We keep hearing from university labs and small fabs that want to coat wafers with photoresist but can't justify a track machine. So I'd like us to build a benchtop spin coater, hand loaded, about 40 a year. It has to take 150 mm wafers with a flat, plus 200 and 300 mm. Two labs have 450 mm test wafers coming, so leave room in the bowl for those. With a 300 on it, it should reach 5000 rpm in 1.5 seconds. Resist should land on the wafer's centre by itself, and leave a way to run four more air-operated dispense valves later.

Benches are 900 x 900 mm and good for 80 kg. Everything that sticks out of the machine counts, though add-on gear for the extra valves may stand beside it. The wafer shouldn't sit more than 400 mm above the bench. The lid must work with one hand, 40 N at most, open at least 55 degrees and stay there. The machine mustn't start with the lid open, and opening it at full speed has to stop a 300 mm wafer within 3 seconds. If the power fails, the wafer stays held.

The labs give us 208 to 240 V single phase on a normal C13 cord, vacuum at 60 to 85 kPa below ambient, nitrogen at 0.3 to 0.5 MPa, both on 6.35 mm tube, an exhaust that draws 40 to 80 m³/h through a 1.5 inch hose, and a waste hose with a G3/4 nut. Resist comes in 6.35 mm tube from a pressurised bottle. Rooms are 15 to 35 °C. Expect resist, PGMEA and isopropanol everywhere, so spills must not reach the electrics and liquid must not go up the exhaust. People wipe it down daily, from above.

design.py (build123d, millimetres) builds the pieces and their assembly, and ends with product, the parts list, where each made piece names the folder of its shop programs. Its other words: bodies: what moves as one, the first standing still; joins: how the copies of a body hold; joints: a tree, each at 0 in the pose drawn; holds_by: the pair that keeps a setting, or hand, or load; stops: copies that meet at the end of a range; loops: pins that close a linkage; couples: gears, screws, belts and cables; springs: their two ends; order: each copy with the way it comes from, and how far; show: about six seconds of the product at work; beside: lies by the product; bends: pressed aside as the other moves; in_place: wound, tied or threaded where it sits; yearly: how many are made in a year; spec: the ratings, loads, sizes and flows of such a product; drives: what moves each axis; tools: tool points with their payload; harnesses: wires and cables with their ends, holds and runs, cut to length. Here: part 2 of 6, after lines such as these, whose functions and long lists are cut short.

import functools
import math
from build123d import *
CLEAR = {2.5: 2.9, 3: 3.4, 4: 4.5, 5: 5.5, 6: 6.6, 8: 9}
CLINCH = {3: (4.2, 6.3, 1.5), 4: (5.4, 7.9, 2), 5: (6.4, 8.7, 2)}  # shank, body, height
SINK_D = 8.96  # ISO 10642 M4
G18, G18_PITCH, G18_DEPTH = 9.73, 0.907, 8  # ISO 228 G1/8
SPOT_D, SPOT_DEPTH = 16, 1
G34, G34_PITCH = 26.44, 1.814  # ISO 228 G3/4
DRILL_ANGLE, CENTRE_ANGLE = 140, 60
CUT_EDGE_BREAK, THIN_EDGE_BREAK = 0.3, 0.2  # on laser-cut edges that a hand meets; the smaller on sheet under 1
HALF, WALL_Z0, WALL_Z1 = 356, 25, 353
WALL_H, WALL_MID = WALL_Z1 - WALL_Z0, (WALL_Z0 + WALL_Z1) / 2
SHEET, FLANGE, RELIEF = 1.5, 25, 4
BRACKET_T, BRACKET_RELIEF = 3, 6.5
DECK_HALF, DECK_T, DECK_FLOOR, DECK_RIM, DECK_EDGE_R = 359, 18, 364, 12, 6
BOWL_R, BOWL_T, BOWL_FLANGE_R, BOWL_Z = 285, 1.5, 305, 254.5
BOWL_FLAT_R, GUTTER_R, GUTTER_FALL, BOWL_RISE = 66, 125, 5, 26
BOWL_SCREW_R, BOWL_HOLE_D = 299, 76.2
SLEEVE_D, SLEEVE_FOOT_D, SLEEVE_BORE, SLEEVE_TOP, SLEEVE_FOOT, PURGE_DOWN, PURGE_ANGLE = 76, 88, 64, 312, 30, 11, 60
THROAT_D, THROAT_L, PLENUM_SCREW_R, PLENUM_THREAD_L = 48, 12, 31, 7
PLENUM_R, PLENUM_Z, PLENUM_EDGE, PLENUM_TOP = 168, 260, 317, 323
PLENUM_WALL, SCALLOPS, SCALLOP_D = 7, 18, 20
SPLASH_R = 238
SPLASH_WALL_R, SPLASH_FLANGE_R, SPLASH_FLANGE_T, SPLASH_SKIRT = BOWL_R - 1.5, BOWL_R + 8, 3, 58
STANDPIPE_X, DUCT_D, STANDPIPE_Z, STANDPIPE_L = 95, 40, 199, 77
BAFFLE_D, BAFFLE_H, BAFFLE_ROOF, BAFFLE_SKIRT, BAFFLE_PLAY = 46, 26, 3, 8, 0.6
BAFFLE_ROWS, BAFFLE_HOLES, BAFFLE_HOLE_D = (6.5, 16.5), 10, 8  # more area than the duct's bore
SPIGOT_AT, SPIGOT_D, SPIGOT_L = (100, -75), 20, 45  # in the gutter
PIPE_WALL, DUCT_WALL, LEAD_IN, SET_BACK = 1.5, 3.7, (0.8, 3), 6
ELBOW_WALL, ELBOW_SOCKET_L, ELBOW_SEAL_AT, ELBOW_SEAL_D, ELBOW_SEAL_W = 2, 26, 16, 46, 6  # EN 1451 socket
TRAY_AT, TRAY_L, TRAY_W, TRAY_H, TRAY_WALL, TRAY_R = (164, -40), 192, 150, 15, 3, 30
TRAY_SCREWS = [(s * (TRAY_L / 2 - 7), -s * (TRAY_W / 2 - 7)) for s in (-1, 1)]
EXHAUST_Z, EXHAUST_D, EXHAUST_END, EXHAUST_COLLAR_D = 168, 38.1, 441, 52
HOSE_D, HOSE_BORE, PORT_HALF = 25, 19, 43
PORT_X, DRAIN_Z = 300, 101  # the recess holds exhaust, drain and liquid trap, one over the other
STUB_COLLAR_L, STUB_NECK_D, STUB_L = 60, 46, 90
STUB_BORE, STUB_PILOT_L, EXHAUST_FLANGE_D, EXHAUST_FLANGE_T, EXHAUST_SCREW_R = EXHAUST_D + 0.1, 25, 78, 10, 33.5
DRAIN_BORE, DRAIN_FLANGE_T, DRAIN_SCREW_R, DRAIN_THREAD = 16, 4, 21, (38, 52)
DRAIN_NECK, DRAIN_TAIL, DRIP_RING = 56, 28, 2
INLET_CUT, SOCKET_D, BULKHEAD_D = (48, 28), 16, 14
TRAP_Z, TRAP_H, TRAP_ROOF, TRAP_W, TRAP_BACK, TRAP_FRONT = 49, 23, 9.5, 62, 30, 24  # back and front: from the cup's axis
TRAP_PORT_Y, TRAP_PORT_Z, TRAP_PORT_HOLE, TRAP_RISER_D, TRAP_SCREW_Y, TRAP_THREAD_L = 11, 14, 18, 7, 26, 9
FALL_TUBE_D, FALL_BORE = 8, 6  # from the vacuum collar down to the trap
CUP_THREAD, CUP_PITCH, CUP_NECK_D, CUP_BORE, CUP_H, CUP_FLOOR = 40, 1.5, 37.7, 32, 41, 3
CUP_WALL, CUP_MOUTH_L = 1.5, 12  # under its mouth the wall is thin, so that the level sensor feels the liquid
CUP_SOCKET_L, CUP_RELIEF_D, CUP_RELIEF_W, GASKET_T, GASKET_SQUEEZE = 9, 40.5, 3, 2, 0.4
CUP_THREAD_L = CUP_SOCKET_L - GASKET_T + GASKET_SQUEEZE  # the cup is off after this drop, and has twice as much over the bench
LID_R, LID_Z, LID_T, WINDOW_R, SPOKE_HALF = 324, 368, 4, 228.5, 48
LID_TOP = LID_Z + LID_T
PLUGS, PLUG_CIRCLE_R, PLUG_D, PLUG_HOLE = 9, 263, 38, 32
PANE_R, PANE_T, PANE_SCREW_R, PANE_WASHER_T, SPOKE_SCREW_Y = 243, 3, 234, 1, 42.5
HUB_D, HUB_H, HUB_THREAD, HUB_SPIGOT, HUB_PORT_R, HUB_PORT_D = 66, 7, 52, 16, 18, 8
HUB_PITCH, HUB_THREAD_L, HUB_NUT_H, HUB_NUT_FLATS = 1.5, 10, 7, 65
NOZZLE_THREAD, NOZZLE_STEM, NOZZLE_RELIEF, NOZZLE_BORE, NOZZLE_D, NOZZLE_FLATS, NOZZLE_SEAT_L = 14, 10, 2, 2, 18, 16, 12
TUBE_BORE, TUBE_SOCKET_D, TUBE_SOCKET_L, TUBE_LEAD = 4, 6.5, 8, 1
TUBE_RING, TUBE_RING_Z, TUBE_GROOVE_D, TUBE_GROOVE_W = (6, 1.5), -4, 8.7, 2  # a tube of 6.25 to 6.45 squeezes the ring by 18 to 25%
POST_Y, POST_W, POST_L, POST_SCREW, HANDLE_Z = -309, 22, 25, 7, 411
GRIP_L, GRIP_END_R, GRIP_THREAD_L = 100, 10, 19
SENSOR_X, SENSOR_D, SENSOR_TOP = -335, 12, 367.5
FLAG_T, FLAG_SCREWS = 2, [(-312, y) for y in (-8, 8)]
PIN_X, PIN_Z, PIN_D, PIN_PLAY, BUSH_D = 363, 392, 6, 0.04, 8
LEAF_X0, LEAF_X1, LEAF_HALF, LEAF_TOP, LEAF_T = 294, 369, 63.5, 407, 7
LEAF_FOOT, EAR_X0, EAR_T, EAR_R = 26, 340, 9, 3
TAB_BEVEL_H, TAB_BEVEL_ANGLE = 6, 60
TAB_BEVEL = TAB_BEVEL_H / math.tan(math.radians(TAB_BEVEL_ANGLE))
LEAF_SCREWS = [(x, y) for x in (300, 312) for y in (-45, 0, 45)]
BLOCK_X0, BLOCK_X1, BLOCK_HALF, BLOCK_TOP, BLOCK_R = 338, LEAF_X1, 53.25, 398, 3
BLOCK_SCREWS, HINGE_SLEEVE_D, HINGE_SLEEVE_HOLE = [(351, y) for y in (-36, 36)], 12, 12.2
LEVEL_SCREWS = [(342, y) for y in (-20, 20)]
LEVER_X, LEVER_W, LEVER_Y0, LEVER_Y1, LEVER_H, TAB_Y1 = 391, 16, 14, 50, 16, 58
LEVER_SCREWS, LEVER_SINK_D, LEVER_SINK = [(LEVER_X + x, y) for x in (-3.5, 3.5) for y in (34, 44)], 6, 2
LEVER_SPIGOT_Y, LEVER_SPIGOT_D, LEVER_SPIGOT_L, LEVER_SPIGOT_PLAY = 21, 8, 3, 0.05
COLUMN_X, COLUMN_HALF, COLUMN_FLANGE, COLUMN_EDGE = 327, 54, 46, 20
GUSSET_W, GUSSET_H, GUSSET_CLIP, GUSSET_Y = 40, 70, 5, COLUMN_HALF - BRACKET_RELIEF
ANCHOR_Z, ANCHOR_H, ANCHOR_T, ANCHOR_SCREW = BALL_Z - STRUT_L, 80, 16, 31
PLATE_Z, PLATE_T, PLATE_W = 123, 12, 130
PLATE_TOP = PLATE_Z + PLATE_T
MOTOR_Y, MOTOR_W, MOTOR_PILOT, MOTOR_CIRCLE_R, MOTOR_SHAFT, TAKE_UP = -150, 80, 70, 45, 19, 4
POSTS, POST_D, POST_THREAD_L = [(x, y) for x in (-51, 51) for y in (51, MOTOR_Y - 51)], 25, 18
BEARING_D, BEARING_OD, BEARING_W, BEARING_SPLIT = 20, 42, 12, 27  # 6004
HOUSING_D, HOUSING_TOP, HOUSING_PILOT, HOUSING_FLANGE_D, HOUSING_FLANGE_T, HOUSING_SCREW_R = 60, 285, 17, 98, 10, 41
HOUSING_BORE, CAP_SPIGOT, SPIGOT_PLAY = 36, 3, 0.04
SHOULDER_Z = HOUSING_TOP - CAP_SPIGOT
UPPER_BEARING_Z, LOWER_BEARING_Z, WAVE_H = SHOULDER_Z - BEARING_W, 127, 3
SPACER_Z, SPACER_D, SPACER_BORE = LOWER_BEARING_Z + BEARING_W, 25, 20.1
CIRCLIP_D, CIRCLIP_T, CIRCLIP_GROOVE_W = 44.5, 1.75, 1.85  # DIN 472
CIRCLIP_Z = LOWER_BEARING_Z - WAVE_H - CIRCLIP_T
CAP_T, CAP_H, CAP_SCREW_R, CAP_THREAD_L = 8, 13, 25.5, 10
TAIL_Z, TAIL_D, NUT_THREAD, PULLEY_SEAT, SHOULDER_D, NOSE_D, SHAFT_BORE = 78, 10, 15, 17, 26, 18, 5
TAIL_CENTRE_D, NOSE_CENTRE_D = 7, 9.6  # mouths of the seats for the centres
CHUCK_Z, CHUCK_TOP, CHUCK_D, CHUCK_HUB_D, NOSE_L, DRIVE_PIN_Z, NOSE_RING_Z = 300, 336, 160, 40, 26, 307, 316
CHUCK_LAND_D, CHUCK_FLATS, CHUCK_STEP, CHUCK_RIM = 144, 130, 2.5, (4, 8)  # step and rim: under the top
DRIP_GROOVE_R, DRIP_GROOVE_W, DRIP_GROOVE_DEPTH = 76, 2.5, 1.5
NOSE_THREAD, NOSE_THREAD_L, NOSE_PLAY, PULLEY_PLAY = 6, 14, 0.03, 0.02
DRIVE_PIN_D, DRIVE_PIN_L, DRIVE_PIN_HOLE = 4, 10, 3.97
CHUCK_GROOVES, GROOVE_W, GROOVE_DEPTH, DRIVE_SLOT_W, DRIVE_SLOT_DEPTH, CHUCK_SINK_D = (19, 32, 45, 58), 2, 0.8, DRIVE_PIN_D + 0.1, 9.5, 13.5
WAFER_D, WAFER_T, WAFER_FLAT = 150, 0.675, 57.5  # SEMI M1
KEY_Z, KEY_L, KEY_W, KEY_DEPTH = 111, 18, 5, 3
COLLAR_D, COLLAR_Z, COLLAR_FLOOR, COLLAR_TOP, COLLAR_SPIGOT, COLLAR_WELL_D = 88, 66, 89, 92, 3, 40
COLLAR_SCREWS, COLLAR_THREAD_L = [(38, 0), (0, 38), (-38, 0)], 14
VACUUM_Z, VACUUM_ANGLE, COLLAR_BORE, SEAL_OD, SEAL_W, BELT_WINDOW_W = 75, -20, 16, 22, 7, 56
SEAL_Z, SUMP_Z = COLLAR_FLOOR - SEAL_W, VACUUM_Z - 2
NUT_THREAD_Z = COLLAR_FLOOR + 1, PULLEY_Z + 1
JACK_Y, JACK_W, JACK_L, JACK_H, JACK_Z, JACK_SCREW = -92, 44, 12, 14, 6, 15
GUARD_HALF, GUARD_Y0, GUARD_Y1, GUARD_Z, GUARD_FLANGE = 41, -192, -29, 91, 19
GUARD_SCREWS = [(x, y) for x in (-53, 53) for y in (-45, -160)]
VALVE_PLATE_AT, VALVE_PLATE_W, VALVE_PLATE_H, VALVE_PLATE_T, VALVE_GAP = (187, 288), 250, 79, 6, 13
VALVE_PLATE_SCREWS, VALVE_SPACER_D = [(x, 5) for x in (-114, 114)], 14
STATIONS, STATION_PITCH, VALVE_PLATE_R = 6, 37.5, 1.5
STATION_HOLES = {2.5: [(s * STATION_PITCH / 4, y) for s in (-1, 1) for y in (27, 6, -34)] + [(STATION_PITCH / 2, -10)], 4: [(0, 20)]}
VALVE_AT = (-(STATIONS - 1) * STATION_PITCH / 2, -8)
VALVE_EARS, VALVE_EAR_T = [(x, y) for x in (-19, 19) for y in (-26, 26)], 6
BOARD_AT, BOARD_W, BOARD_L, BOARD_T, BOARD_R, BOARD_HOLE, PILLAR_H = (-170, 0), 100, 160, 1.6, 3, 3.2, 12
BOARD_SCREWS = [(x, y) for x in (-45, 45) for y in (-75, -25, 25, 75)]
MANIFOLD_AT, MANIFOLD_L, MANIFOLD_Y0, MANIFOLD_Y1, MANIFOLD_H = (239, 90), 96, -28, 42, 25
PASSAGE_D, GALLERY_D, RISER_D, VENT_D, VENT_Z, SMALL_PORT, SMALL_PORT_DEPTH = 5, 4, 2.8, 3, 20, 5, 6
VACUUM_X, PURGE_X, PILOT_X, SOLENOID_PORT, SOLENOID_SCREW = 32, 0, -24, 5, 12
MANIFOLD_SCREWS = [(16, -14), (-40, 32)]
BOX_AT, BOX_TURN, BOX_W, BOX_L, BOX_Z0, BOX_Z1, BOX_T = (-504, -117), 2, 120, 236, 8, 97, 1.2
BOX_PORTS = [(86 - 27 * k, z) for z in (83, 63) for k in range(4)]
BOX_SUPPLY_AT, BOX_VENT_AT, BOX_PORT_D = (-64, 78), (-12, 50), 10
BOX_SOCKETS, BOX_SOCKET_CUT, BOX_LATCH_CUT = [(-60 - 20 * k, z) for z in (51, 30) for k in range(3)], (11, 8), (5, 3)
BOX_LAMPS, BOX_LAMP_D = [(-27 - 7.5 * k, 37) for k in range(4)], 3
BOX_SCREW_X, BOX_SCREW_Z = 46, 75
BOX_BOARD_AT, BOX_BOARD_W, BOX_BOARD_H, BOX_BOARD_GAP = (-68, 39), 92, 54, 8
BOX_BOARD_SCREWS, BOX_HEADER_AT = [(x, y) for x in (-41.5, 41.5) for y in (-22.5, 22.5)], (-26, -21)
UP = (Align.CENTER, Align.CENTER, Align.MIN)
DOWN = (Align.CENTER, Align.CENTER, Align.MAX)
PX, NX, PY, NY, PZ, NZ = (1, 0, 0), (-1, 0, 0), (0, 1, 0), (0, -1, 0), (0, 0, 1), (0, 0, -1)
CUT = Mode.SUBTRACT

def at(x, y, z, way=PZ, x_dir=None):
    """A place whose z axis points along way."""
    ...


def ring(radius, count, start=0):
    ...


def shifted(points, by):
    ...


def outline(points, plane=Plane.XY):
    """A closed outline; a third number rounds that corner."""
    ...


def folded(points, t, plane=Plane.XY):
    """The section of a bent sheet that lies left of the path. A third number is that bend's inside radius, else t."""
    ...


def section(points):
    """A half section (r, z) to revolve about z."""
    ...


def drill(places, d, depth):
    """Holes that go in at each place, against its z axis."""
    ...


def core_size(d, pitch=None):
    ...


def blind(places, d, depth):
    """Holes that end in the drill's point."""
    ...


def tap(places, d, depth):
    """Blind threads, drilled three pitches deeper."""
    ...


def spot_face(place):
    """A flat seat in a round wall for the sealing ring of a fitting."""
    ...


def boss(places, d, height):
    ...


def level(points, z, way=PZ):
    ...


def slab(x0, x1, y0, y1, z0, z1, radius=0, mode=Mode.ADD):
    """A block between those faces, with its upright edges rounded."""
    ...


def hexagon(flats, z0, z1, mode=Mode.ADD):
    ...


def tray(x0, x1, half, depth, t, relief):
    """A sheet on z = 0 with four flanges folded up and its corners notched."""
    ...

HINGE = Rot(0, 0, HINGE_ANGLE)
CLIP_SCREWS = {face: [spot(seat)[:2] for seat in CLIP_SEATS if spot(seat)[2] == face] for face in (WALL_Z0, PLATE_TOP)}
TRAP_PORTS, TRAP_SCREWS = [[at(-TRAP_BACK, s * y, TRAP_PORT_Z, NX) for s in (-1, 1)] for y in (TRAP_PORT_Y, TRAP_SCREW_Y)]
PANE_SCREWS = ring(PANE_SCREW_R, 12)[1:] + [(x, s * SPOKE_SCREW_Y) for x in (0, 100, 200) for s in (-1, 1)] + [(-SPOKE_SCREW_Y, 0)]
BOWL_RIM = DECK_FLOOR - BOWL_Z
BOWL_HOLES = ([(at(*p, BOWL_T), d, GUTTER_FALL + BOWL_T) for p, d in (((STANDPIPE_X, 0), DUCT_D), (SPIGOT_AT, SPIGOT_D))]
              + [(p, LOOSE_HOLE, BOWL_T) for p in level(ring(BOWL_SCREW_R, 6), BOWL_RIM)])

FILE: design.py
def make_bowl():
    """The floor falls from the middle and from the wall into a ring gutter, in which the drain lies."""
    with BuildPart() as part:
        wall, rim = BOWL_R + BOWL_T, BOWL_RIM - BOWL_T
        revolve(folded([(BOWL_HOLE_D / 2, 0), (BOWL_FLAT_R, 0, 30), (GUTTER_R, -GUTTER_FALL, 60), (wall, BOWL_RISE, 20), (wall, rim, 3), (BOWL_FLANGE_R, rim)], BOWL_T, Plane.XZ))
        for place, d, depth in BOWL_HOLES:
            drill([place], d, depth)
    return part.part


PURGE_PORT = at(SLEEVE_FOOT_D / 2 - SPOT_DEPTH, 0, -PURGE_DOWN, PX)
PLENUM_SCREWS = ring(PLENUM_SCREW_R, 3)


def make_bowl_sleeve():
    """Keeps pooled liquid from the spindle; purge gas rises inside it. It stands clear of the housing, so that only the deck places the bowl."""
    with BuildPart() as part:
        top, bore, throat = SLEEVE_TOP - BOWL_Z, SLEEVE_BORE / 2, THROAT_D / 2
        revolve(section([(bore, -SLEEVE_FOOT), (SLEEVE_FOOT_D / 2, -SLEEVE_FOOT), (SLEEVE_FOOT_D / 2, 0), (SLEEVE_D / 2, 0), (SLEEVE_D / 2, top - 1), (SLEEVE_D / 2 - 1, top), (throat, top),
                         (throat, top - THROAT_L), (bore, top - THROAT_L)]))
        tap(level(PLENUM_SCREWS, top), 4, PLENUM_THREAD_L)
        spot_face(PURGE_PORT)
        drill([PURGE_PORT], G18, SLEEVE_FOOT_D / 2)
    return part.part


def pipe(d, wall, length):
    with BuildPart() as part:
        Cylinder(d / 2, length, align=UP)
        Hole(d / 2 - wall)
    return part.part


def tapered_pipe(d, wall, length):
    """Its end on z = 0 has a lead-in for a lip seal or a hose."""
    with BuildPart() as part:
        revolve(section([(d / 2 - wall, 0), (d / 2 - LEAD_IN[0], 0), (d / 2, LEAD_IN[1]), (d / 2, length), (d / 2 - wall, length)]))
    return part.part


def make_standpipe():
    return tapered_pipe(DUCT_D, PIPE_WALL, STANDPIPE_L)


BAFFLE_BORE = DUCT_D - 2 * PIPE_WALL
BAFFLE_INLETS = [Rot(0, 0, 360 * k / BAFFLE_HOLES) * at(BAFFLE_D / 2, 0, z, PX) for z in BAFFLE_ROWS for k in range(BAFFLE_HOLES)]


def make_exhaust_baffle():
    """Rests on the standpipe at z = 0. Vapour enters at its side; drips and the shards of a broken wafer stay in the bowl."""
    with BuildPart() as part:
        outer, seat, bore, roof = BAFFLE_D / 2, (DUCT_D + BAFFLE_PLAY) / 2, BAFFLE_BORE / 2, BAFFLE_H - BAFFLE_ROOF
        revolve(section([(seat + 1, -BAFFLE_SKIRT), (outer, -BAFFLE_SKIRT), (outer, BAFFLE_H, BAFFLE_ROOF), (0, BAFFLE_H), (0, roof), (bore, roof), (bore, 0), (seat, 0), (seat, 2 - BAFFLE_SKIRT)]))
        drill(BAFFLE_INLETS, BAFFLE_HOLE_D, BAFFLE_D - BAFFLE_BORE)
    return part.part


def make_drain_spigot():
    return tapered_pipe(SPIGOT_D, PIPE_WALL, SPIGOT_L)


def make_plenum_ring():
    """Is screwed on the sleeve at z = 0. Its crown sheds the chuck's drips outward; its scalloped skirt evens out the suction."""
    with BuildPart() as part:
        hem, edge, top = (z - SLEEVE_TOP for z in (PLENUM_Z, PLENUM_EDGE, PLENUM_TOP))
        throat, seat, skirt = THROAT_D / 2, SLEEVE_D / 2 + 0.3, PLENUM_R - PLENUM_WALL
        revolve(section([(throat, 0), (seat, 0), (seat, -4), (skirt, -4, 3), (skirt, hem), (PLENUM_R, hem), (PLENUM_R, edge, 2), (SLEEVE_D / 2, top), (throat, top)]))
        drill([Rot(0, 0, 360 * k / SCALLOPS) * at(PLENUM_R + 1, 0, hem, PX) for k in range(SCALLOPS)], SCALLOP_D, 2 * PLENUM_WALL)
        with Locations(*level(PLENUM_SCREWS, top)):  # under the chuck
            CounterSinkHole(CLEAR[4] / 2, SINK_D / 2, counter_sink_angle=90)
    return part.part


def make_splash_ring():
    """Hangs on the bowl's flange at z = 0; its lip turns the spray downward."""
    with BuildPart() as part:
        wall, top = SPLASH_WALL_R, SPLASH_FLANGE_T
        revolve(section([(wall, 0), (SPLASH_FLANGE_R, 0), (SPLASH_FLANGE_R, top), (wall - 3.5, top), (wall - 3.5, -4), (SPLASH_R, -4, 2), (SPLASH_R, -17, 2), (SPLASH_R + 5, -17, 2),
                         (SPLASH_R + 8, -10, 3), (wall - 6, -10, 28), (wall - 6, -SPLASH_SKIRT), (wall, -SPLASH_SKIRT)]))
    return part.part


def make_exhaust_stub():
    """Carries the duct through the bracket; the flange bears on z = 0."""
    with BuildPart() as part:
        bore, neck, collar, flange = STUB_BORE / 2, STUB_NECK_D / 2, EXHAUST_COLLAR_D / 2, EXHAUST_FLANGE_D / 2
        revolve(section([(bore, -STUB_PILOT_L), (collar, -STUB_PILOT_L), (collar, 0), (flange, 0), (flange, EXHAUST_FLANGE_T), (collar, EXHAUST_FLANGE_T),
                         (collar, STUB_COLLAR_L, 2), (neck, STUB_COLLAR_L + 5), (neck, STUB_L - 4), (bore + 1, STUB_L), (bore, STUB_L)]))
        drill(level(ring(EXHAUST_SCREW_R, 4, 45), EXHAUST_FLANGE_T), CLEAR[4], EXHAUST_FLANGE_T)
    return part.part


ELBOW_R = STANDPIPE_Z - SET_BACK - EXHAUST_Z
DUCT_X = STANDPIPE_X + ELBOW_R + SET_BACK
DUCT_SHOULDER = PORT_X - STUB_PILOT_L - DUCT_X


def make_exhaust_duct():
    """One pipe from the elbow, at z = 0, to the 1.5 inch hose outside, so condensate meets no joint beyond the drip tray."""
    with BuildPart() as part:
        outer, bore, seat, end = DUCT_D / 2, DUCT_D / 2 - DUCT_WALL, EXHAUST_D / 2, EXHAUST_END - DUCT_X
        revolve(section([(outer - ELBOW_WALL, 0), (outer - LEAD_IN[0], 0), (outer, LEAD_IN[1]), (outer, DUCT_SHOULDER), (seat, DUCT_SHOULDER), (seat, end, 1), (bore, end), (bore, 2 * LEAD_IN[1])]))
    return part.part


def make_drain_port():
    """ISO 228 G3/4 male outward, a barbed hose tail with a drip ring inward; the flange bears on z = 0."""
    with BuildPart() as part:
        bore, tail, pilot, tip, (root, end) = DRAIN_BORE / 2, SPIGOT_D / 2, HOSE_D / 2 + 0.5, -DRAIN_NECK - DRAIN_TAIL, DRAIN_THREAD
        barb = [(bore, tip), (tail - 1, tip), (tail + 0.5, tip + 5), (tail + 0.5, tip + 6), (tail, tip + 7.5), (tail, -DRAIN_NECK)]
        neck = [(r, k * DRIP_RING - DRAIN_NECK) for r, k in ((pilot, 0), (pilot, 1), (tail, 1), (tail, 3), (pilot, 3))] + [(pilot, 0)]
        nipple = [(G34 / 2, DRAIN_FLANGE_T, 1), (G34 / 2, root - 4), (11.5, root - 4), (11.5, root), (G34 / 2, root), (G34 / 2, end - 1.5), (G34 / 2 - 1.5, end), (bore, end)]
        revolve(section(barb + neck + [(27, 0), (27, DRAIN_FLANGE_T)] + nipple))
        drill(level(ring(DRAIN_SCREW_R, 4, 45), DRAIN_FLANGE_T), CLEAR[4], DRAIN_FLANGE_T)
    return part.part


def make_drip_tray():
    """Lies under both joints of the drain hose and of the exhaust elbow."""
    with BuildPart() as part:
        x, y = TRAY_L / 2, TRAY_W / 2
        slab(-x, x, -y, y, 0, TRAY_H, 5)
        slab(TRAY_WALL - x, x - TRAY_WALL, TRAY_WALL - y, y - TRAY_WALL, TRAY_WALL, TRAY_H, TRAY_R, CUT)
        drill(level(TRAY_SCREWS, TRAY_H), CLEAR[4], TRAY_H)
    return part.part


# ---------------------------------------------------------------- spindle and drive

def make_drive_post():
    with BuildPart() as part:
        length = PLATE_Z - WALL_Z0
        Cylinder(POST_D / 2, length, align=UP)
        chamfer(part.edges().filter_by(GeomType.CIRCLE), 0.5)
        tap([at(0, 0, length), at(0, 0, 0, NZ)], 8, POST_THREAD_L)
    return part.part


def make_drive_plate():
    with BuildPart() as part:
        slab(-PLATE_W / 2, PLATE_W / 2, MOTOR_Y - PLATE_W / 2, PLATE_W / 2, 0, PLATE_T, 12)
        drill([(0, 0, PLATE_T)], HOUSING_D, PLATE_T)
        drill(level(ring(HOUSING_SCREW_R, 4, 45), PLATE_T), 6, PLATE_T)
        drill(level(shifted(ring(JACK_SCREW, 2), (0, JACK_Y)), PLATE_T), 5, PLATE_T)
        drill(level(CLIP_SCREWS[PLATE_TOP], PLATE_T), 4, PLATE_T)
        drill(level(COLLAR_SCREWS, PLATE_T), CLEAR[5], PLATE_T)
        drill(level(GUARD_SCREWS, PLATE_T), CLEAR[4], PLATE_T)
        drill(level(POSTS, PLATE_T), CLEAR[8], PLATE_T)
        with BuildSketch():  # the motor slides in slots to tension the belt
            with Locations((0, MOTOR_Y)):
                SlotCenterToCenter(TAKE_UP, MOTOR_PILOT + 0.2, rotation=90)
                with Locations(*ring(MOTOR_CIRCLE_R, 4, 45)):
                    SlotCenterToCenter(TAKE_UP, CLEAR[5], rotation=90)
        extrude(amount=PLATE_T, mode=CUT)
    return part.part


def make_jack_block():
    """Its screw pushes the motor along the slots until the belt is tight."""
    with BuildPart() as part:
        slab(-JACK_W / 2, JACK_W / 2, -JACK_L / 2, JACK_L / 2, 0, JACK_H, 2)
        drill(level(ring(JACK_SCREW, 2), JACK_H), CLEAR[5], JACK_H)
        drill([at(0, JACK_L / 2, JACK_Z, PY)], 5, JACK_L)
    return part.part


def make_belt_guard():
    """A trough round belt and motor pulley, screwed from above. Its floor lies on z = 0 and ends at the vacuum collar."""
    with BuildPart() as part:
        top, side, edge = PLATE_Z - GUARD_Z - SHEET, GUARD_HALF, GUARD_HALF + GUARD_FLANGE
        extrude(folded([(-edge, top), (-side, top), (-side, 0), (side, 0), (side, top), (edge, top)], SHEET, Plane.XZ.offset(-GUARD_Y1)), GUARD_Y1 - GUARD_Y0 - RELIEF, dir=NY)
        extrude(folded([(GUARD_Y0, top), (GUARD_Y0, 0), (GUARD_Y1, 0)], SHEET, Plane.YZ), side - RELIEF, both=True)
        extrude(outline([(-35, GUARD_Y1), (-18, -COLLAR_D / 2 - 1, 20), (18, -COLLAR_D / 2 - 1, 20), (35, GUARD_Y1)]), SHEET, dir=PZ, mode=CUT)
        drill(level(GUARD_SCREWS, top + SHEET), CLINCH[4][0], SHEET)
    return part.part


def make_spindle_housing():
    """The flange bears on z = 0; the pilot centres drive plate and pulley case."""
    with BuildPart() as part:
        top, outer, seat, web = HOUSING_TOP - PLATE_TOP, (HOUSING_D - SPIGOT_PLAY) / 2, BEARING_OD / 2, HOUSING_BORE / 2
        roof, clip = SPACER_Z + 0.3 - PLATE_TOP, CIRCLIP_Z - PLATE_TOP  # the lower outer ring floats on its spring
        revolve(section([(seat + 0.5, -HOUSING_PILOT), (outer - 1, -HOUSING_PILOT), (outer, 1 - HOUSING_PILOT), (outer, 0), (HOUSING_FLANGE_D / 2, 0), (HOUSING_FLANGE_D / 2, HOUSING_FLANGE_T),
                         (outer, HOUSING_FLANGE_T, 3), (outer, top - 0.5), (outer - 0.5, top), (seat + 0.5, top), (seat, top - 0.5), (seat, UPPER_BEARING_Z - PLATE_TOP), (web, UPPER_BEARING_Z - PLATE_TOP),
                         (web, roof), (seat, roof), (seat, clip + CIRCLIP_GROOVE_W), (CIRCLIP_D / 2, clip + CIRCLIP_GROOVE_W), (CIRCLIP_D / 2, clip), (seat, clip), (seat, 0.5 - HOUSING_PILOT)]))
        drill(level(ring(HOUSING_SCREW_R, 4, 45), HOUSING_FLANGE_T), CLEAR[6], HOUSING_FLANGE_T)
        drill(level(COLLAR_SCREWS, HOUSING_FLANGE_T), CLEAR[5], HOUSING_FLANGE_T)
        tap(level(ring(CAP_SCREW_R, 4), top), 3, CAP_THREAD_L)
    return part.part


def make_bearing_cap():
    """Its spigot centres it in the bearing seat and holds the upper outer ring; its neck is the labyrinth round the spindle."""
    with BuildPart() as part:
        outer, bore, spigot, foot = HOUSING_D / 2 - 0.25, SHOULDER_D / 2 + 0.25, (BEARING_OD - SPIGOT_PLAY) / 2, -CAP_SPIGOT
        revolve(section([(18, foot), (spigot, foot), (spigot, 0), (outer, 0), (outer, CAP_T - 2), (outer - 1, CAP_T), (17, CAP_T, 1), (17, CAP_H), (bore, CAP_H), (bore, foot + 1), (18, foot + 1)]))
        drill(level(ring(CAP_SCREW_R, 4), CAP_T), CLEAR[3], CAP_T)
    return part.part


def keyway(radius, width, depth, z):
    """DIN 6885 A, on the +x side of a shaft."""
    with BuildSketch(Plane.YZ.offset(radius - depth)) as sketch:
        with Locations((0, z)):
            SlotOverall(KEY_L, width, rotation=90)
    return sketch.sketch


def centre_seat(place, mouth):
    with Locations(place):
        Cone(0, mouth / 2, mouth / 2 / math.tan(math.radians(CENTRE_ANGLE / 2)), align=DOWN, mode=CUT)


def make_spindle():
    """The hardened tail ends on z = 0, in a lead-in for its seal. Vacuum passes through the bore, which has a seat for a centre in each end."""
    with BuildPart() as part:
        tail, thread, seat, journal, nose = TAIL_D / 2, NUT_THREAD / 2, (PULLEY_SEAT - PULLEY_PLAY) / 2, BEARING_D / 2, (NOSE_D - NOSE_PLAY) / 2
        top, (start, end) = CHUCK_Z + NOSE_L, NUT_THREAD_Z
        seal_track = [(0, TAIL_Z), (tail - LEAD_IN[0], TAIL_Z), (tail, TAIL_Z + LEAD_IN[1]), (tail, start)]
        nut_thread = [(thread - 0.7, start), (thread, start + 0.7), (thread, end), (thread - 0.8, end), (thread - 0.8, end + 2)]
        pulley_seat = [(seat - 0.4, end + 2), (seat, end + 3), (seat, LOWER_BEARING_Z + 0.5)]
        journals = [(journal - 0.5, LOWER_BEARING_Z + 0.5), (journal, LOWER_BEARING_Z + 1.5), (journal, SPACER_Z + 5), (journal - 0.25, SPACER_Z + 7), (journal - 0.25, UPPER_BEARING_Z - 7),
                    (journal, UPPER_BEARING_Z - 5), (journal, SHOULDER_Z - 2), (journal - 0.3, SHOULDER_Z - 2), (journal - 0.3, SHOULDER_Z), (SHOULDER_D / 2, SHOULDER_Z)]
        chuck_seat = [(SHOULDER_D / 2, CHUCK_Z), (nose - 0.3, CHUCK_Z), (nose - 0.3, CHUCK_Z + 1.6), (nose, CHUCK_Z + 1.6), (nose, NOSE_RING_Z - 1.4), (7.4, NOSE_RING_Z - 1.4), (7.4, NOSE_RING_Z + 1.4),
                      (nose, NOSE_RING_Z + 1.4), (nose, top - 2), (nose - 1, top), (0, top)]
        revolve(section([(r, z - TAIL_Z) for r, z in seal_track + nut_thread + pulley_seat + journals + chuck_seat]))
        Hole(SHAFT_BORE / 2)
        centre_seat(at(0, 0, 0, NZ), TAIL_CENTRE_D)
        centre_seat(at(0, 0, top - TAIL_Z), NOSE_CENTRE_D)
        drill([at(0, 0, top - TAIL_Z)], NOSE_THREAD, NOSE_THREAD_L)
        drill([at(NOSE_D / 2, 0, DRIVE_PIN_Z - TAIL_Z, PX)], DRIVE_PIN_HOLE, NOSE_D)  # a pressed pin plugs each end, and leaves the bore open
        extrude(keyway(PULLEY_SEAT / 2, KEY_W, KEY_DEPTH, KEY_Z - TAIL_Z), KEY_W, mode=CUT)
    return part.part


def make_bearing_spacer():
    return pipe(SPACER_D, (SPACER_D - SPACER_BORE) / 2, UPPER_BEARING_Z - SPACER_Z)


VACUUM_PORT = Rot(0, 0, VACUUM_ANGLE) * at(COLLAR_D / 2 - SPOT_DEPTH, 0, VACUUM_Z - COLLAR_TOP, PX)

def make_vacuum_collar():
    """Hangs under the pulley case at z = 0. The spindle ends in its chamber, under the seal, and what is sucked in runs off to the trap by a gutter in the floor."""
    with BuildPart() as part:
        spigot, rim, seat, top = (HOUSING_D - SPIGOT_PLAY) / 2, COLLAR_D / 2, SEAL_OD / 2, COLLAR_TOP + COLLAR_SPIGOT
        outside = [(COLLAR_WELL_D / 2, top), (spigot - 0.5, top), (spigot, top - 0.5), (spigot, COLLAR_TOP), (rim, COLLAR_TOP), (rim, COLLAR_Z + 0.5), (rim - 0.5, COLLAR_Z), (0, COLLAR_Z)]
        inside = [(0, SUMP_Z), (COLLAR_BORE / 2, SUMP_Z), (COLLAR_BORE / 2, SEAL_Z), (seat, SEAL_Z), (seat, COLLAR_FLOOR - 1), (seat + 0.5, COLLAR_FLOOR), (COLLAR_WELL_D / 2, COLLAR_FLOOR)]
        revolve(section([(r, z - COLLAR_TOP) for r, z in outside + inside]))
        tap(level(COLLAR_SCREWS, 0), 5, COLLAR_THREAD_L)
        spot_face(VACUUM_PORT)
        tap([VACUUM_PORT], G18, G18_DEPTH)
        blind([VACUUM_PORT], FALL_BORE, COLLAR_D / 2)
    return part.part


def make_pulley_case():
    """Centres the vacuum collar on the housing's pilot. Both drop to the base when their three screws are drawn, and leave the belt free."""
    with BuildPart() as part:
        Cylinder(COLLAR_D / 2, PLATE_Z - COLLAR_TOP, align=UP)
        Hole(HOUSING_D / 2)
        slab(-BELT_WINDOW_W / 2, BELT_WINDOW_W / 2, -COLLAR_D, 0, 0, PLATE_Z - COLLAR_TOP, mode=CUT)  # the belt leaves here
        drill(level(COLLAR_SCREWS, 0, NZ), CLEAR[5], PLATE_Z - COLLAR_TOP)
    return part.part


def make_chuck():
    """Wafer chuck 150: wafers of 150 and more overhang its raised land, which keeps resist from their backs and out of its grooves. The hub stands on z = 0."""
    with BuildPart() as part:
        top, hub, rim, land, bore = CHUCK_TOP - CHUCK_Z, CHUCK_HUB_D / 2, CHUCK_D / 2, CHUCK_LAND_D / 2, NOSE_D / 2
        edge, under = (top - down for down in CHUCK_RIM)
        mouth = bore + 0.6  # lets the O-ring past the edges of the drive slot
        revolve(section([(mouth, 0), (hub, 0), (hub, under - 2, 3), (rim - 10, under), (rim, under), (rim, edge), (land, top - CHUCK_STEP), (land, top),
                         (CHUCK_SINK_D / 2, top), (CHUCK_SINK_D / 2, top - 0.97), (CLEAR[6] / 2, top - 4.42), (CLEAR[6] / 2, NOSE_L + 1),
                         (bore, NOSE_L + 1), (bore, DRIVE_SLOT_DEPTH + 2), (mouth, DRIVE_SLOT_DEPTH + 0.5)]))
        for s in (-1, 1):  # the wafer's flat overhangs one flat of the land, and tweezers go in at the other
            slab(s * CHUCK_FLATS / 2, s * rim, -rim, rim, top - CHUCK_STEP, top, mode=CUT)
        with BuildSketch(Plane.XY.offset(top)):  # vacuum grooves
            for radius in reversed(CHUCK_GROOVES):
                Circle(radius + GROOVE_W / 2)
                Circle(radius - GROOVE_W / 2, mode=CUT)
            for angle in (0, 90):
                Rectangle(2 * CHUCK_GROOVES[-1], GROOVE_W, rotation=angle)
        extrude(amount=-GROOVE_DEPTH, mode=CUT)
        with BuildSketch(Plane.XY.offset(under)):  # drips fall from the rim, and cannot creep to the hub
            Circle(DRIP_GROOVE_R + DRIP_GROOVE_W / 2)
            Circle(DRIP_GROOVE_R - DRIP_GROOVE_W / 2, mode=CUT)
        extrude(amount=DRIP_GROOVE_DEPTH, mode=CUT)
        Box(CHUCK_HUB_D, DRIVE_SLOT_W, DRIVE_SLOT_DEPTH, align=UP, mode=CUT)  # drive slot, right across for balance; unless the pins are in it, the screw is too short to catch
    return part.part


def make_wafer():
    with BuildPart() as part:
        with BuildSketch():
            Circle(WAFER_D / 2)
            with Locations((math.sqrt(WAFER_D ** 2 - WAFER_FLAT ** 2) / 2, 0)):
                Rectangle(WAFER_D, WAFER_D, align=(Align.MIN, Align.CENTER), mode=CUT)
        extrude(amount=WAFER_T)
    return part.part


# ---------------------------------------------------------------- lid and hinge

POST_SCREWS = [(0, POST_Y + s * POST_SCREW) for s in (-1, 1)]
LID_THREADS = level(PANE_SCREWS, LID_T) + [HINGE * p for p in level(FLAG_SCREWS, LID_T)]
LID_SINKS = [HINGE * p for p in level(LEAF_SCREWS + POST_SCREWS, 0, NZ)]


def lid_plate():
    """The lid ring as it is cut and drilled."""
    with BuildPart() as part:
        with BuildSketch() as opening:
            Circle(WINDOW_R)
            Circle(SPOKE_HALF, mode=CUT)
            Rectangle(LID_R, 2 * SPOKE_HALF, align=(Align.MIN, Align.CENTER), mode=CUT)
            fillet(opening.vertices().group_by(Axis.X)[-1], 6)
        Cylinder(LID_R, LID_T, align=UP)
        extrude(amount=LID_T, mode=CUT)
        drill([(0, 0, LID_T)], HUB_THREAD + 0.4, LID_T)
        drill(level(ring(PLUG_CIRCLE_R, PLUGS), LID_T), PLUG_HOLE, LID_T)
        drill(LID_THREADS, 3, LID_T)
        with Locations(*LID_SINKS):
            CounterSinkHole(CLEAR[4] / 2, SINK_D / 2, counter_sink_angle=90)
    return part.part


def make_lid_ring():
    """Rim and window are chamfered on both sides, the holes for plugs and hub on top."""
    with BuildPart() as part:
        add(lid_plate())
        under, top = part.faces().filter_by(Plane.XY).sort_by(Axis.Z)
        rims = [wire for face, over in ((under, WINDOW_R), (top, SINK_D)) for wire in face.wires() if wire.length > math.pi * over]
        chamfer([edge for wire in rims for edge in wire.edges()], CUT_EDGE_BREAK)
    return part.part


def make_window():
    with BuildPart() as part:
        Cylinder(PANE_R, PANE_T, align=UP)
        Hole(HUB_THREAD / 2 + 0.3)
        drill(level(PANE_SCREWS, PANE_T), 4, PANE_T)
    return part.part


def make_dispense_hub():
    """The head bears on z = 0. The resist tube runs through the middle port into the nozzle; four are spare."""
    with BuildPart() as part:
        thread, end = HUB_THREAD / 2, HUB_THREAD_L - HUB_SPIGOT
        revolve(section([(0, -HUB_SPIGOT), (thread - 1, -HUB_SPIGOT), (thread, 1 - HUB_SPIGOT), (thread, end), (thread - 1.2, end), (thread - 1.2, end + 2 * HUB_PITCH), (thread, end + 2 * HUB_PITCH), (thread, 0),
                         (HUB_D / 2, 0), (HUB_D / 2, HUB_H, 5), (0, HUB_H)]))
        Hole(core_size(G18) / 2)
        drill([at(0, 0, HUB_H)], G18, G18_DEPTH)
        tap([at(0, 0, -HUB_SPIGOT, NZ)], NOZZLE_THREAD, NOZZLE_SEAT_L)
        drill(level(ring(HUB_PORT_R, 4, 45), HUB_H), HUB_PORT_D, HUB_H + HUB_SPIGOT)
    return part.part


def make_hub_nut():
    with BuildPart() as part:
        Cylinder(HUB_D / 2 + 1.5, HUB_NUT_H, align=UP)
        Box(HUB_NUT_FLATS, 2 * HUB_D, HUB_NUT_H, align=UP, mode=Mode.INTERSECT)
        Hole(HUB_THREAD / 2)
    return part.part


def make_nozzle():
    """Its shoulder bears on the hub at z = 0. The tube ends on the floor of its socket, 1 past an O-ring, so the resist meets no thread."""
    with BuildPart() as part:
        bore, stem, root, head = NOZZLE_BORE / 2, NOZZLE_THREAD / 2, NOZZLE_THREAD / 2 - 0.8, NOZZLE_D / 2
        revolve(section([(bore, -NOZZLE_STEM), (root, -NOZZLE_STEM), (stem, stem - root - NOZZLE_STEM), (stem, -NOZZLE_RELIEF), (root, -NOZZLE_RELIEF), (root, 0), (head, 0), (head, 4), (1.8, 8), (bore, 8)]))
        Box(NOZZLE_FLATS, 2 * NOZZLE_D, 3 * NOZZLE_STEM, mode=Mode.INTERSECT)
        drill([at(0, 0, -NOZZLE_STEM, NZ)], TUBE_SOCKET_D, TUBE_SOCKET_L)
        blind([at(0, 0, -NOZZLE_STEM, NZ)], TUBE_BORE, TUBE_SOCKET_L + 1)
        with Locations((0, 0, TUBE_RING_Z)):
            Cylinder(TUBE_GROOVE_D / 2, TUBE_GROOVE_W, mode=CUT)
        with Locations((0, 0, -NOZZLE_STEM)):  # leads the tube in
            Cone(TUBE_SOCKET_D / 2 + TUBE_LEAD, TUBE_SOCKET_D / 2, TUBE_LEAD, align=UP, mode=CUT)
    return part.part


def make_handle_post():
    with BuildPart() as part:
        height = HANDLE_Z - LID_TOP
        with BuildSketch(Plane.XZ):
            Rectangle(POST_W, height, align=(Align.CENTER, Align.MIN))
            with Locations((0, height)):
                Circle(POST_W / 2)
        extrude(amount=POST_L / 2, both=True)
        tap([at(0, -POST_L / 2, height, NY)], 8, 15)
        tap([at(0, s * POST_SCREW, 0, NZ) for s in (-1, 1)], 4, 10)
    return part.part


def make_grip():
    with BuildPart() as part:
        revolve(section([(0, 0), (8, 0), (11.5, GRIP_L, GRIP_END_R), (0, GRIP_L)]))
        tap([at(0, 0, 0, NZ)], 8, GRIP_THREAD_L)
    return part.part


def make_sensor_flag():
    with BuildPart() as part:
        extrude(outline([(-9, -9, 8), (29, -14, 3), (29, 14, 3), (-9, 9, 8)]), FLAG_T)
        drill(level(shifted(FLAG_SCREWS, (-SENSOR_X, 0)), FLAG_T), CLEAR[3], FLAG_T)
    return part.part


def make_hinge_leaf():
    """About the pin, which lies along y."""
    with BuildPart() as part:
        x0, x1, top, under, foot = LEAF_X0 - PIN_X, LEAF_X1 - PIN_X, LEAF_TOP - PIN_Z, LEAF_TOP - LEAF_T - PIN_Z, LID_TOP - PIN_Z
        tab = LEVER_X + LEVER_W / 2 - PIN_X
        extrude(outline([(x0, -LEAF_HALF), (x1, -LEAF_HALF), (x1, LEVER_Y0, 4), (tab, LEVER_Y0), (tab, TAB_Y1, 6), (x1, TAB_Y1, 4), (x1, LEAF_HALF), (x0, LEAF_HALF)], Plane.XY.offset(under)), LEAF_T)
        slab(x0, x0 + LEAF_FOOT, -LEAF_HALF, LEAF_HALF, foot, under)
        for y in (-LEAF_HALF, LEAF_HALF - EAR_T):
            extrude(outline([(EAR_X0 - PIN_X, foot, EAR_R), (x1, foot, EAR_R), (x1, under), (EAR_X0 - PIN_X, under)], Plane.XZ.offset(-y)), EAR_T, dir=PY)
        extrude(outline([(tab - TAB_BEVEL, under), (tab, under), (tab, under + TAB_BEVEL_H)], Plane.XZ), LEAF_HALF, both=True, mode=CUT)  # clears the deck when open
        drill([at(0, LEAF_HALF, 0, PY)], BUSH_D, 2 * LEAF_HALF)
        tap(level(shifted(LEAF_SCREWS, (-PIN_X, 0)), foot, NZ), 4, 10)
        drill(level(shifted(LEVER_SCREWS, (-PIN_X, 0)), top), 3, LEAF_T)
        drill([(LEVER_X - PIN_X, LEVER_SPIGOT_Y, top)], LEVER_SPIGOT_D, LEVER_SPIGOT_L + 0.5)
        drill(level(shifted(LEVEL_SCREWS, (-PIN_X, 0)), top), 4, LEAF_T)
    return part.part


def make_hinge_block():
    """About the pin, which lies along y."""
    with BuildPart() as part:
        x0, x1, foot, top = BLOCK_X0 - PIN_X, BLOCK_X1 - PIN_X, DECK_FLOOR - PIN_Z, BLOCK_TOP - PIN_Z
        extrude(outline([(x0, foot), (x1, foot), (x1, top, BLOCK_R), (x0, top)], Plane.XZ), BLOCK_HALF, both=True)
        drill([at(0, BLOCK_HALF, 0, PY)], PIN_D, 2 * BLOCK_HALF)
        tap(level(shifted(BLOCK_SCREWS, (-PIN_X, 0)), foot, NZ), 6, 13)
        drill([at(0, 0, foot, NZ)], 4, -foot)  # set screw for the pin
        drill([at(0, 0, foot, NZ)], CLEAR[4], 15)
    return part.part


def make_hinge_pin():
    with BuildPart() as part:
        Cylinder((PIN_D - PIN_PLAY) / 2, 2 * LEAF_HALF)
        chamfer(part.edges().filter_by(GeomType.CIRCLE), 0.5)
    return part.part


def make_hinge_sleeve():
    return pipe(HINGE_SLEEVE_D, (HINGE_SLEEVE_D - CLEAR[6]) / 2, DECK_FLOOR - WALL_Z1)


def make_strut_lever():
    """With the lid open the strut pulls across the screws."""
    with BuildPart() as part:
        slab(-LEVER_W / 2, LEVER_W / 2, 0, LEVER_Y1 - LEVER_Y0, 0, LEVER_H)
        boss([at(0, LEVER_SPIGOT_Y - LEVER_Y0, 0, NZ)], LEVER_SPIGOT_D - LEVER_SPIGOT_PLAY, LEVER_SPIGOT_L)
        tap([at(0, 0, LEVER_H / 2, NY)], 8, 12)
        with Locations(*level(shifted(LEVER_SCREWS, (-LEVER_X, -LEVER_Y0)), LEVER_H)):
            CounterBoreHole(CLEAR[3] / 2, LEVER_SINK_D / 2, LEVER_SINK)
    return part.part


def make_hinge_column():
    """Stands between base and deck, with its back on x = 0. Its folded edges take the moment of the strut's pull."""
    with BuildPart() as part:
        channel = [(COLUMN_EDGE, COLUMN_HALF), (0, COLUMN_HALF), (0, -COLUMN_HALF), (COLUMN_EDGE, -COLUMN_HALF)]
        extrude(folded([(COLUMN_FLANGE, WALL_H), (0, WALL_H), (0, 0), (COLUMN_FLANGE, 0)], BRACKET_T, Plane.XZ), COLUMN_HALF - BRACKET_RELIEF, both=True)
        extrude(folded(channel, BRACKET_T, Plane.XY.offset(BRACKET_RELIEF)), WALL_H - 2 * BRACKET_RELIEF, dir=PZ)
        drill(level(shifted(BLOCK_SCREWS + [(PIN_X, 0)], (-COLUMN_X, 0)), WALL_H), CLEAR[6], BRACKET_T)
        drill(level(shifted(BLOCK_SCREWS, (-COLUMN_X, 0)), BRACKET_T), CLEAR[5], BRACKET_T)
        drill([at(0, LEVER_Y0 + ANCHOR_T / 2, ANCHOR_Z + s * ANCHOR_SCREW - WALL_Z0, NX) for s in (-1, 1)], CLEAR[6], BRACKET_T)
    return part.part


def make_column_gusset():
    """Props the column's top flange; its clipped corner, at the origin, clears the bend."""
    with BuildPart() as part:
        extrude(outline([(GUSSET_CLIP, 0), (0, -GUSSET_CLIP), (0, -GUSSET_H), (GUSSET_CLIP, -GUSSET_H), (GUSSET_W, -GUSSET_CLIP), (GUSSET_W, 0)]), BRACKET_T, dir=PZ)
    return part.part


def make_strut_anchor():
    """About the lower ball stud, which stands under z = 0."""
    with BuildPart() as part:
        root = COLUMN_X + BRACKET_T - LEVER_X
        extrude(outline([(root, -ANCHOR_H / 2), (root + 22, -ANCHOR_H / 2, 10), (12, -11, 8), (12, 11, 8), (root + 22, ANCHOR_H / 2, 10), (root, ANCHOR_H / 2)]), ANCHOR_T)
        Hole(4)
        tap([at(root, s * ANCHOR_SCREW, ANCHOR_T / 2, NX) for s in (-1, 1)], 6, 15)
    return part.part


# ---------------------------------------------------------------- dispense, pneumatics, control

def make_valve_plate():
    """Six stations, each drilled for several patterns of valve."""
    with BuildPart() as part:
        slab(-VALVE_PLATE_W / 2, VALVE_PLATE_W / 2, -VALVE_PLATE_H / 2, VALVE_PLATE_H / 2, 0, VALVE_PLATE_T, 6)
        fillet(part.edges().group_by(Axis.Z)[-1], VALVE_PLATE_R)
        drill(level(VALVE_PLATE_SCREWS, VALVE_PLATE_T), CLEAR[5], VALVE_PLATE_T)
        stations = [VALVE_AT[0] + k * STATION_PITCH for k in range(STATIONS)]
        for d, points in STATION_HOLES.items():
            drill([(station + x, y, VALVE_PLATE_T) for station in stations for x, y in points], d, VALVE_PLATE_T)
        drill(level(shifted(VALVE_EARS, VALVE_AT), VALVE_PLATE_T), 3, VALVE_PLATE_T)
    return part.part


def make_plate_spacer():
    return pipe(VALVE_SPACER_D, (VALVE_SPACER_D - CLEAR[5]) / 2, VALVE_GAP)


MANIFOLD_INLETS = [at(x, MANIFOLD_Y0, MANIFOLD_H / 2, NY) for x in (VACUUM_X, PURGE_X, PILOT_X)]
MANIFOLD_VENTS = {x: at(s * MANIFOLD_L / 2, 0, VENT_Z, (s, 0, 0)) for x, s in ((VACUUM_X, 1), (PILOT_X, -1))}
GALLERY = at(-MANIFOLD_L / 2, -SOLENOID_PORT, MANIFOLD_H / 2, NX)


def make_manifold():
    """Supplies enter at -y and leave at +y. Chuck and pilot line vent through the middle port of their valves to the ends; the purge needs no vent."""
    with BuildPart() as part:
        middle, stations = MANIFOLD_H / 2, (VACUUM_X, PURGE_X, PILOT_X)
        slab(-MANIFOLD_L / 2, MANIFOLD_L / 2, MANIFOLD_Y0, MANIFOLD_Y1, 0, MANIFOLD_H)
        outlets = [at(x, MANIFOLD_Y1, middle, PY) for x in stations]
        tap(MANIFOLD_INLETS + outlets + [at(VACUUM_X, 26, MANIFOLD_H)], G18, G18_DEPTH)
        tap([GALLERY, *MANIFOLD_VENTS.values()], SMALL_PORT, SMALL_PORT_DEPTH)
        blind(MANIFOLD_INLETS, PASSAGE_D, -MANIFOLD_Y0 - SOLENOID_PORT + PASSAGE_D / 2)
        blind(outlets, PASSAGE_D, MANIFOLD_Y1 - SOLENOID_PORT + PASSAGE_D / 2)
        drill([GALLERY], GALLERY_D, MANIFOLD_L / 2 + PURGE_X)
        drill([at(x, s * SOLENOID_PORT, MANIFOLD_H) for x in stations for s in (-1, 1)], RISER_D, middle)
        for x, vent in MANIFOLD_VENTS.items():
            blind([vent], VENT_D, MANIFOLD_L / 2 - abs(x) + VENT_D)
            drill([at(x, 0, MANIFOLD_H)], RISER_D, MANIFOLD_H - VENT_Z)
        tap([at(x, s * SOLENOID_SCREW, MANIFOLD_H) for x in stations for s in (-1, 1)], 3, 6)
        drill(level(MANIFOLD_SCREWS, MANIFOLD_H), CLEAR[4], MANIFOLD_H)
    return part.part


def make_trap_head():
    """The cup screws into its underside, on z = 0. Both ports lie in its back, and open through the roof of the cup's socket."""
    with BuildPart() as part:
        slab(-TRAP_BACK, TRAP_FRONT, -TRAP_W / 2, TRAP_W / 2, 0, TRAP_H)
        fillet(part.edges().filter_by(Axis.Z).group_by(Axis.X)[-1], 20)
        drill([at(0, 0, 0, NZ)], CUP_THREAD, CUP_SOCKET_L)
        drill([at(0, 0, 0, NZ)], CUP_BORE, TRAP_ROOF)
        drill([at(0, 0, CUP_SOCKET_L)], CUP_RELIEF_D, CUP_RELIEF_W)  # the thread's relief keeps the gasket
        tap(TRAP_PORTS, G18, G18_DEPTH)
        blind(TRAP_PORTS, FALL_BORE, TRAP_BACK + FALL_BORE / 2)
        blind(level(ring(TRAP_PORT_Y, 2, 90), 0, NZ), TRAP_RISER_D, TRAP_PORT_Z + 1)
        tap(TRAP_SCREWS, 4, TRAP_THREAD_L)
    return part.part


def make_trap_cup():
    """Is screwed by hand against its gasket, with the rim on z = 0. The level shows through its wall."""
    with BuildPart() as part:
        wall, neck, bore, floor, shoulder = CUP_THREAD / 2, CUP_NECK_D / 2, CUP_BORE / 2, CUP_FLOOR - CUP_H, -CUP_THREAD_L - CUP_RELIEF_W
        revolve(section([(0, -CUP_H), (wall, -CUP_H, 2), (wall, shoulder), (neck, shoulder), (neck, -CUP_THREAD_L), (wall, -CUP_THREAD_L), (wall, -1), (wall - 1, 0), (bore, 0), (bore, floor), (0, floor)]))
        drill([at(0, 0, -CUP_MOUTH_L)], CUP_THREAD - 2 * CUP_WALL, -floor - CUP_MOUTH_L)
    return part.part


def make_controller_board():
    with BuildPart() as part:
        slab(-BOARD_W / 2, BOARD_W / 2, -BOARD_L / 2, BOARD_L / 2, 0, BOARD_T, BOARD_R)
        drill(level(BOARD_SCREWS, BOARD_T), BOARD_HOLE, BOARD_T)
    return part.part


def make_box_board():
    with BuildPart() as part:
        slab(-BOX_BOARD_W / 2, BOX_BOARD_W / 2, -BOX_BOARD_H / 2, BOX_BOARD_H / 2, 0, BOARD_T, BOARD_R)
        drill(level(BOX_BOARD_SCREWS, BOARD_T), BOARD_HOLE, BOARD_T)
    return part.part


BOX_LAMP_HOLES = [at(BOX_W / 2, y, BOX_Z1 - z, PX) for y, z in BOX_LAMPS]


def make_box_cover():
    """Upside down: the top lies on z = 0, and the port face on +x."""
    with BuildPart() as part:
        tray(-BOX_W / 2, BOX_W / 2, BOX_L / 2, BOX_Z1 - BOX_Z0, BOX_T, 2 * BOX_T + 0.2)
        face = lambda points: [at(BOX_W / 2, y, BOX_Z1 - z, PX) for y, z in points]
        drill(face(BOX_PORTS + [BOX_VENT_AT]), BOX_PORT_D + 0.3, BOX_T)
        drill(face([BOX_SUPPLY_AT]), BULKHEAD_D + 0.3, BOX_T)
        drill(BOX_LAMP_HOLES, BOX_LAMP_D, BOX_T)
        with Locations(*face(BOX_SOCKETS)):
            Box(*BOX_SOCKET_CUT, BOX_T, align=DOWN, mode=CUT)
        with Locations(*face(shifted(BOX_SOCKETS, (0, (BOX_SOCKET_CUT[1] + BOX_LATCH_CUT[1]) / 2)))):
            Box(*BOX_LATCH_CUT, BOX_T, align=DOWN, mode=CUT)
        drill([at(x, s * BOX_L / 2, BOX_Z1 - BOX_SCREW_Z, (0, s, 0)) for x in (-BOX_SCREW_X, BOX_SCREW_X) for s in (-1, 1)], CLEAR[3], BOX_T)
    return part.part


def make_box_floor():
    with BuildPart() as part:
        half, top = BOX_L / 2 - BOX_T, BOX_SCREW_Z - BOX_Z0 + 8
        extrude(folded([(-half, top), (-half, 0), (half, 0), (half, top)], BOX_T, Plane.YZ), BOX_W / 2 - BOX_T - 0.3, both=True)
        drill([at(x, s * half, BOX_SCREW_Z - BOX_Z0, (0, s, 0)) for x in (-BOX_SCREW_X, BOX_SCREW_X) for s in (-1, 1)], CLINCH[3][0], BOX_T)
    return part.part


# ---------------------------------------------------------------- standard parts

KEY_FLATS = {2.5: 2, 3: 2.5, 4: 3, 5: 4, 6: 5, 8: 6}


@functools.cache
def make_cap_screw(d, length):
    with BuildPart() as part:
        Cylinder({2.5: 4.5, 3: 5.5, 4: 7, 5: 8.5, 6: 10, 8: 13}[d] / 2, d, align=UP)
        chamfer(part.edges().sort_by(Axis.Z)[-1], d / 10)
        Cylinder(d / 2, length, align=DOWN)
        hexagon(KEY_FLATS[d], 0.45 * d, d, CUT)
    return part.part


@functools.cache
def make_button_screw(d, length):
    with BuildPart() as part:
        head, height = {3: 5.7, 4: 7.6, 5: 9.5}[d] / 2, 0.55 * d
        with BuildSketch(Plane.XZ):
            with BuildLine():
                Polyline((0.4 * d, height), (0, height), (0, -length), (d / 2, -length), (d / 2, 0), (head, 0), (head, 0.15 * height))
                RadiusArc((0.4 * d, height), (head, 0.15 * height), 1.2 * d)
            make_face()
        revolve()
        hexagon(0.6 * d, 0.3 * height, height, CUT)
    return part.part


@functools.cache
def make_countersunk_screw(d, length, vent=0):
    with BuildPart() as part:
        revolve(section([(vent / 2, -length), (d / 2, -length), (d / 2, -0.62 * d), (1.12 * d, 0), (vent / 2, 0)]))
        hexagon(0.65 * d, -0.44 * d, 0, CUT)
    return part.part


def make_hexagon_bolt(d, length, flats, head):
    with BuildPart() as part:
        hexagon(flats, 0, head)
        Cylinder(d / 2, length, align=DOWN)
    return part.part


@functools.cache
def make_set_screw(d, length):
    with BuildPart() as part:
        Cylinder(d / 2, length, align=DOWN)
        chamfer(part.edges().sort_by(Axis.Z)[0], min(0.12 * d, 0.6))
        hexagon(d / 2, -0.39 * length, 0, CUT)
    return part.part


def make_stud(d, length):
    with BuildPart() as part:
        Cylinder(d / 2, length, align=DOWN)
    return part.part


@functools.cache
def make_nut(d, flats, height):
    with BuildPart() as part:
        hexagon(flats, 0, height)
        Hole(d / 2)
    return part.part


def make_insert_nut():
    """M5, self-locking by a nylon ring in its collar."""
    with BuildPart() as part:
        hexagon(8, 0, 4.7)
        with Locations((0, 0, 4.7)):
            Cone(3.75, 3.2, 1.5, align=UP)
        Hole(2.5)
    return part.part


@functools.cache
def make_ring(bore, outside, height):
    return pipe(outside, (outside - bore) / 2, height)


@functools.cache
def make_clinch_nut(d):
    with BuildPart() as part:
        shank, body, height = CLINCH[d]
        Cylinder(body / 2, height, align=UP)
        Cylinder(shank / 2, 0.9, align=DOWN)
        Hole(d / 2)
    return part.part
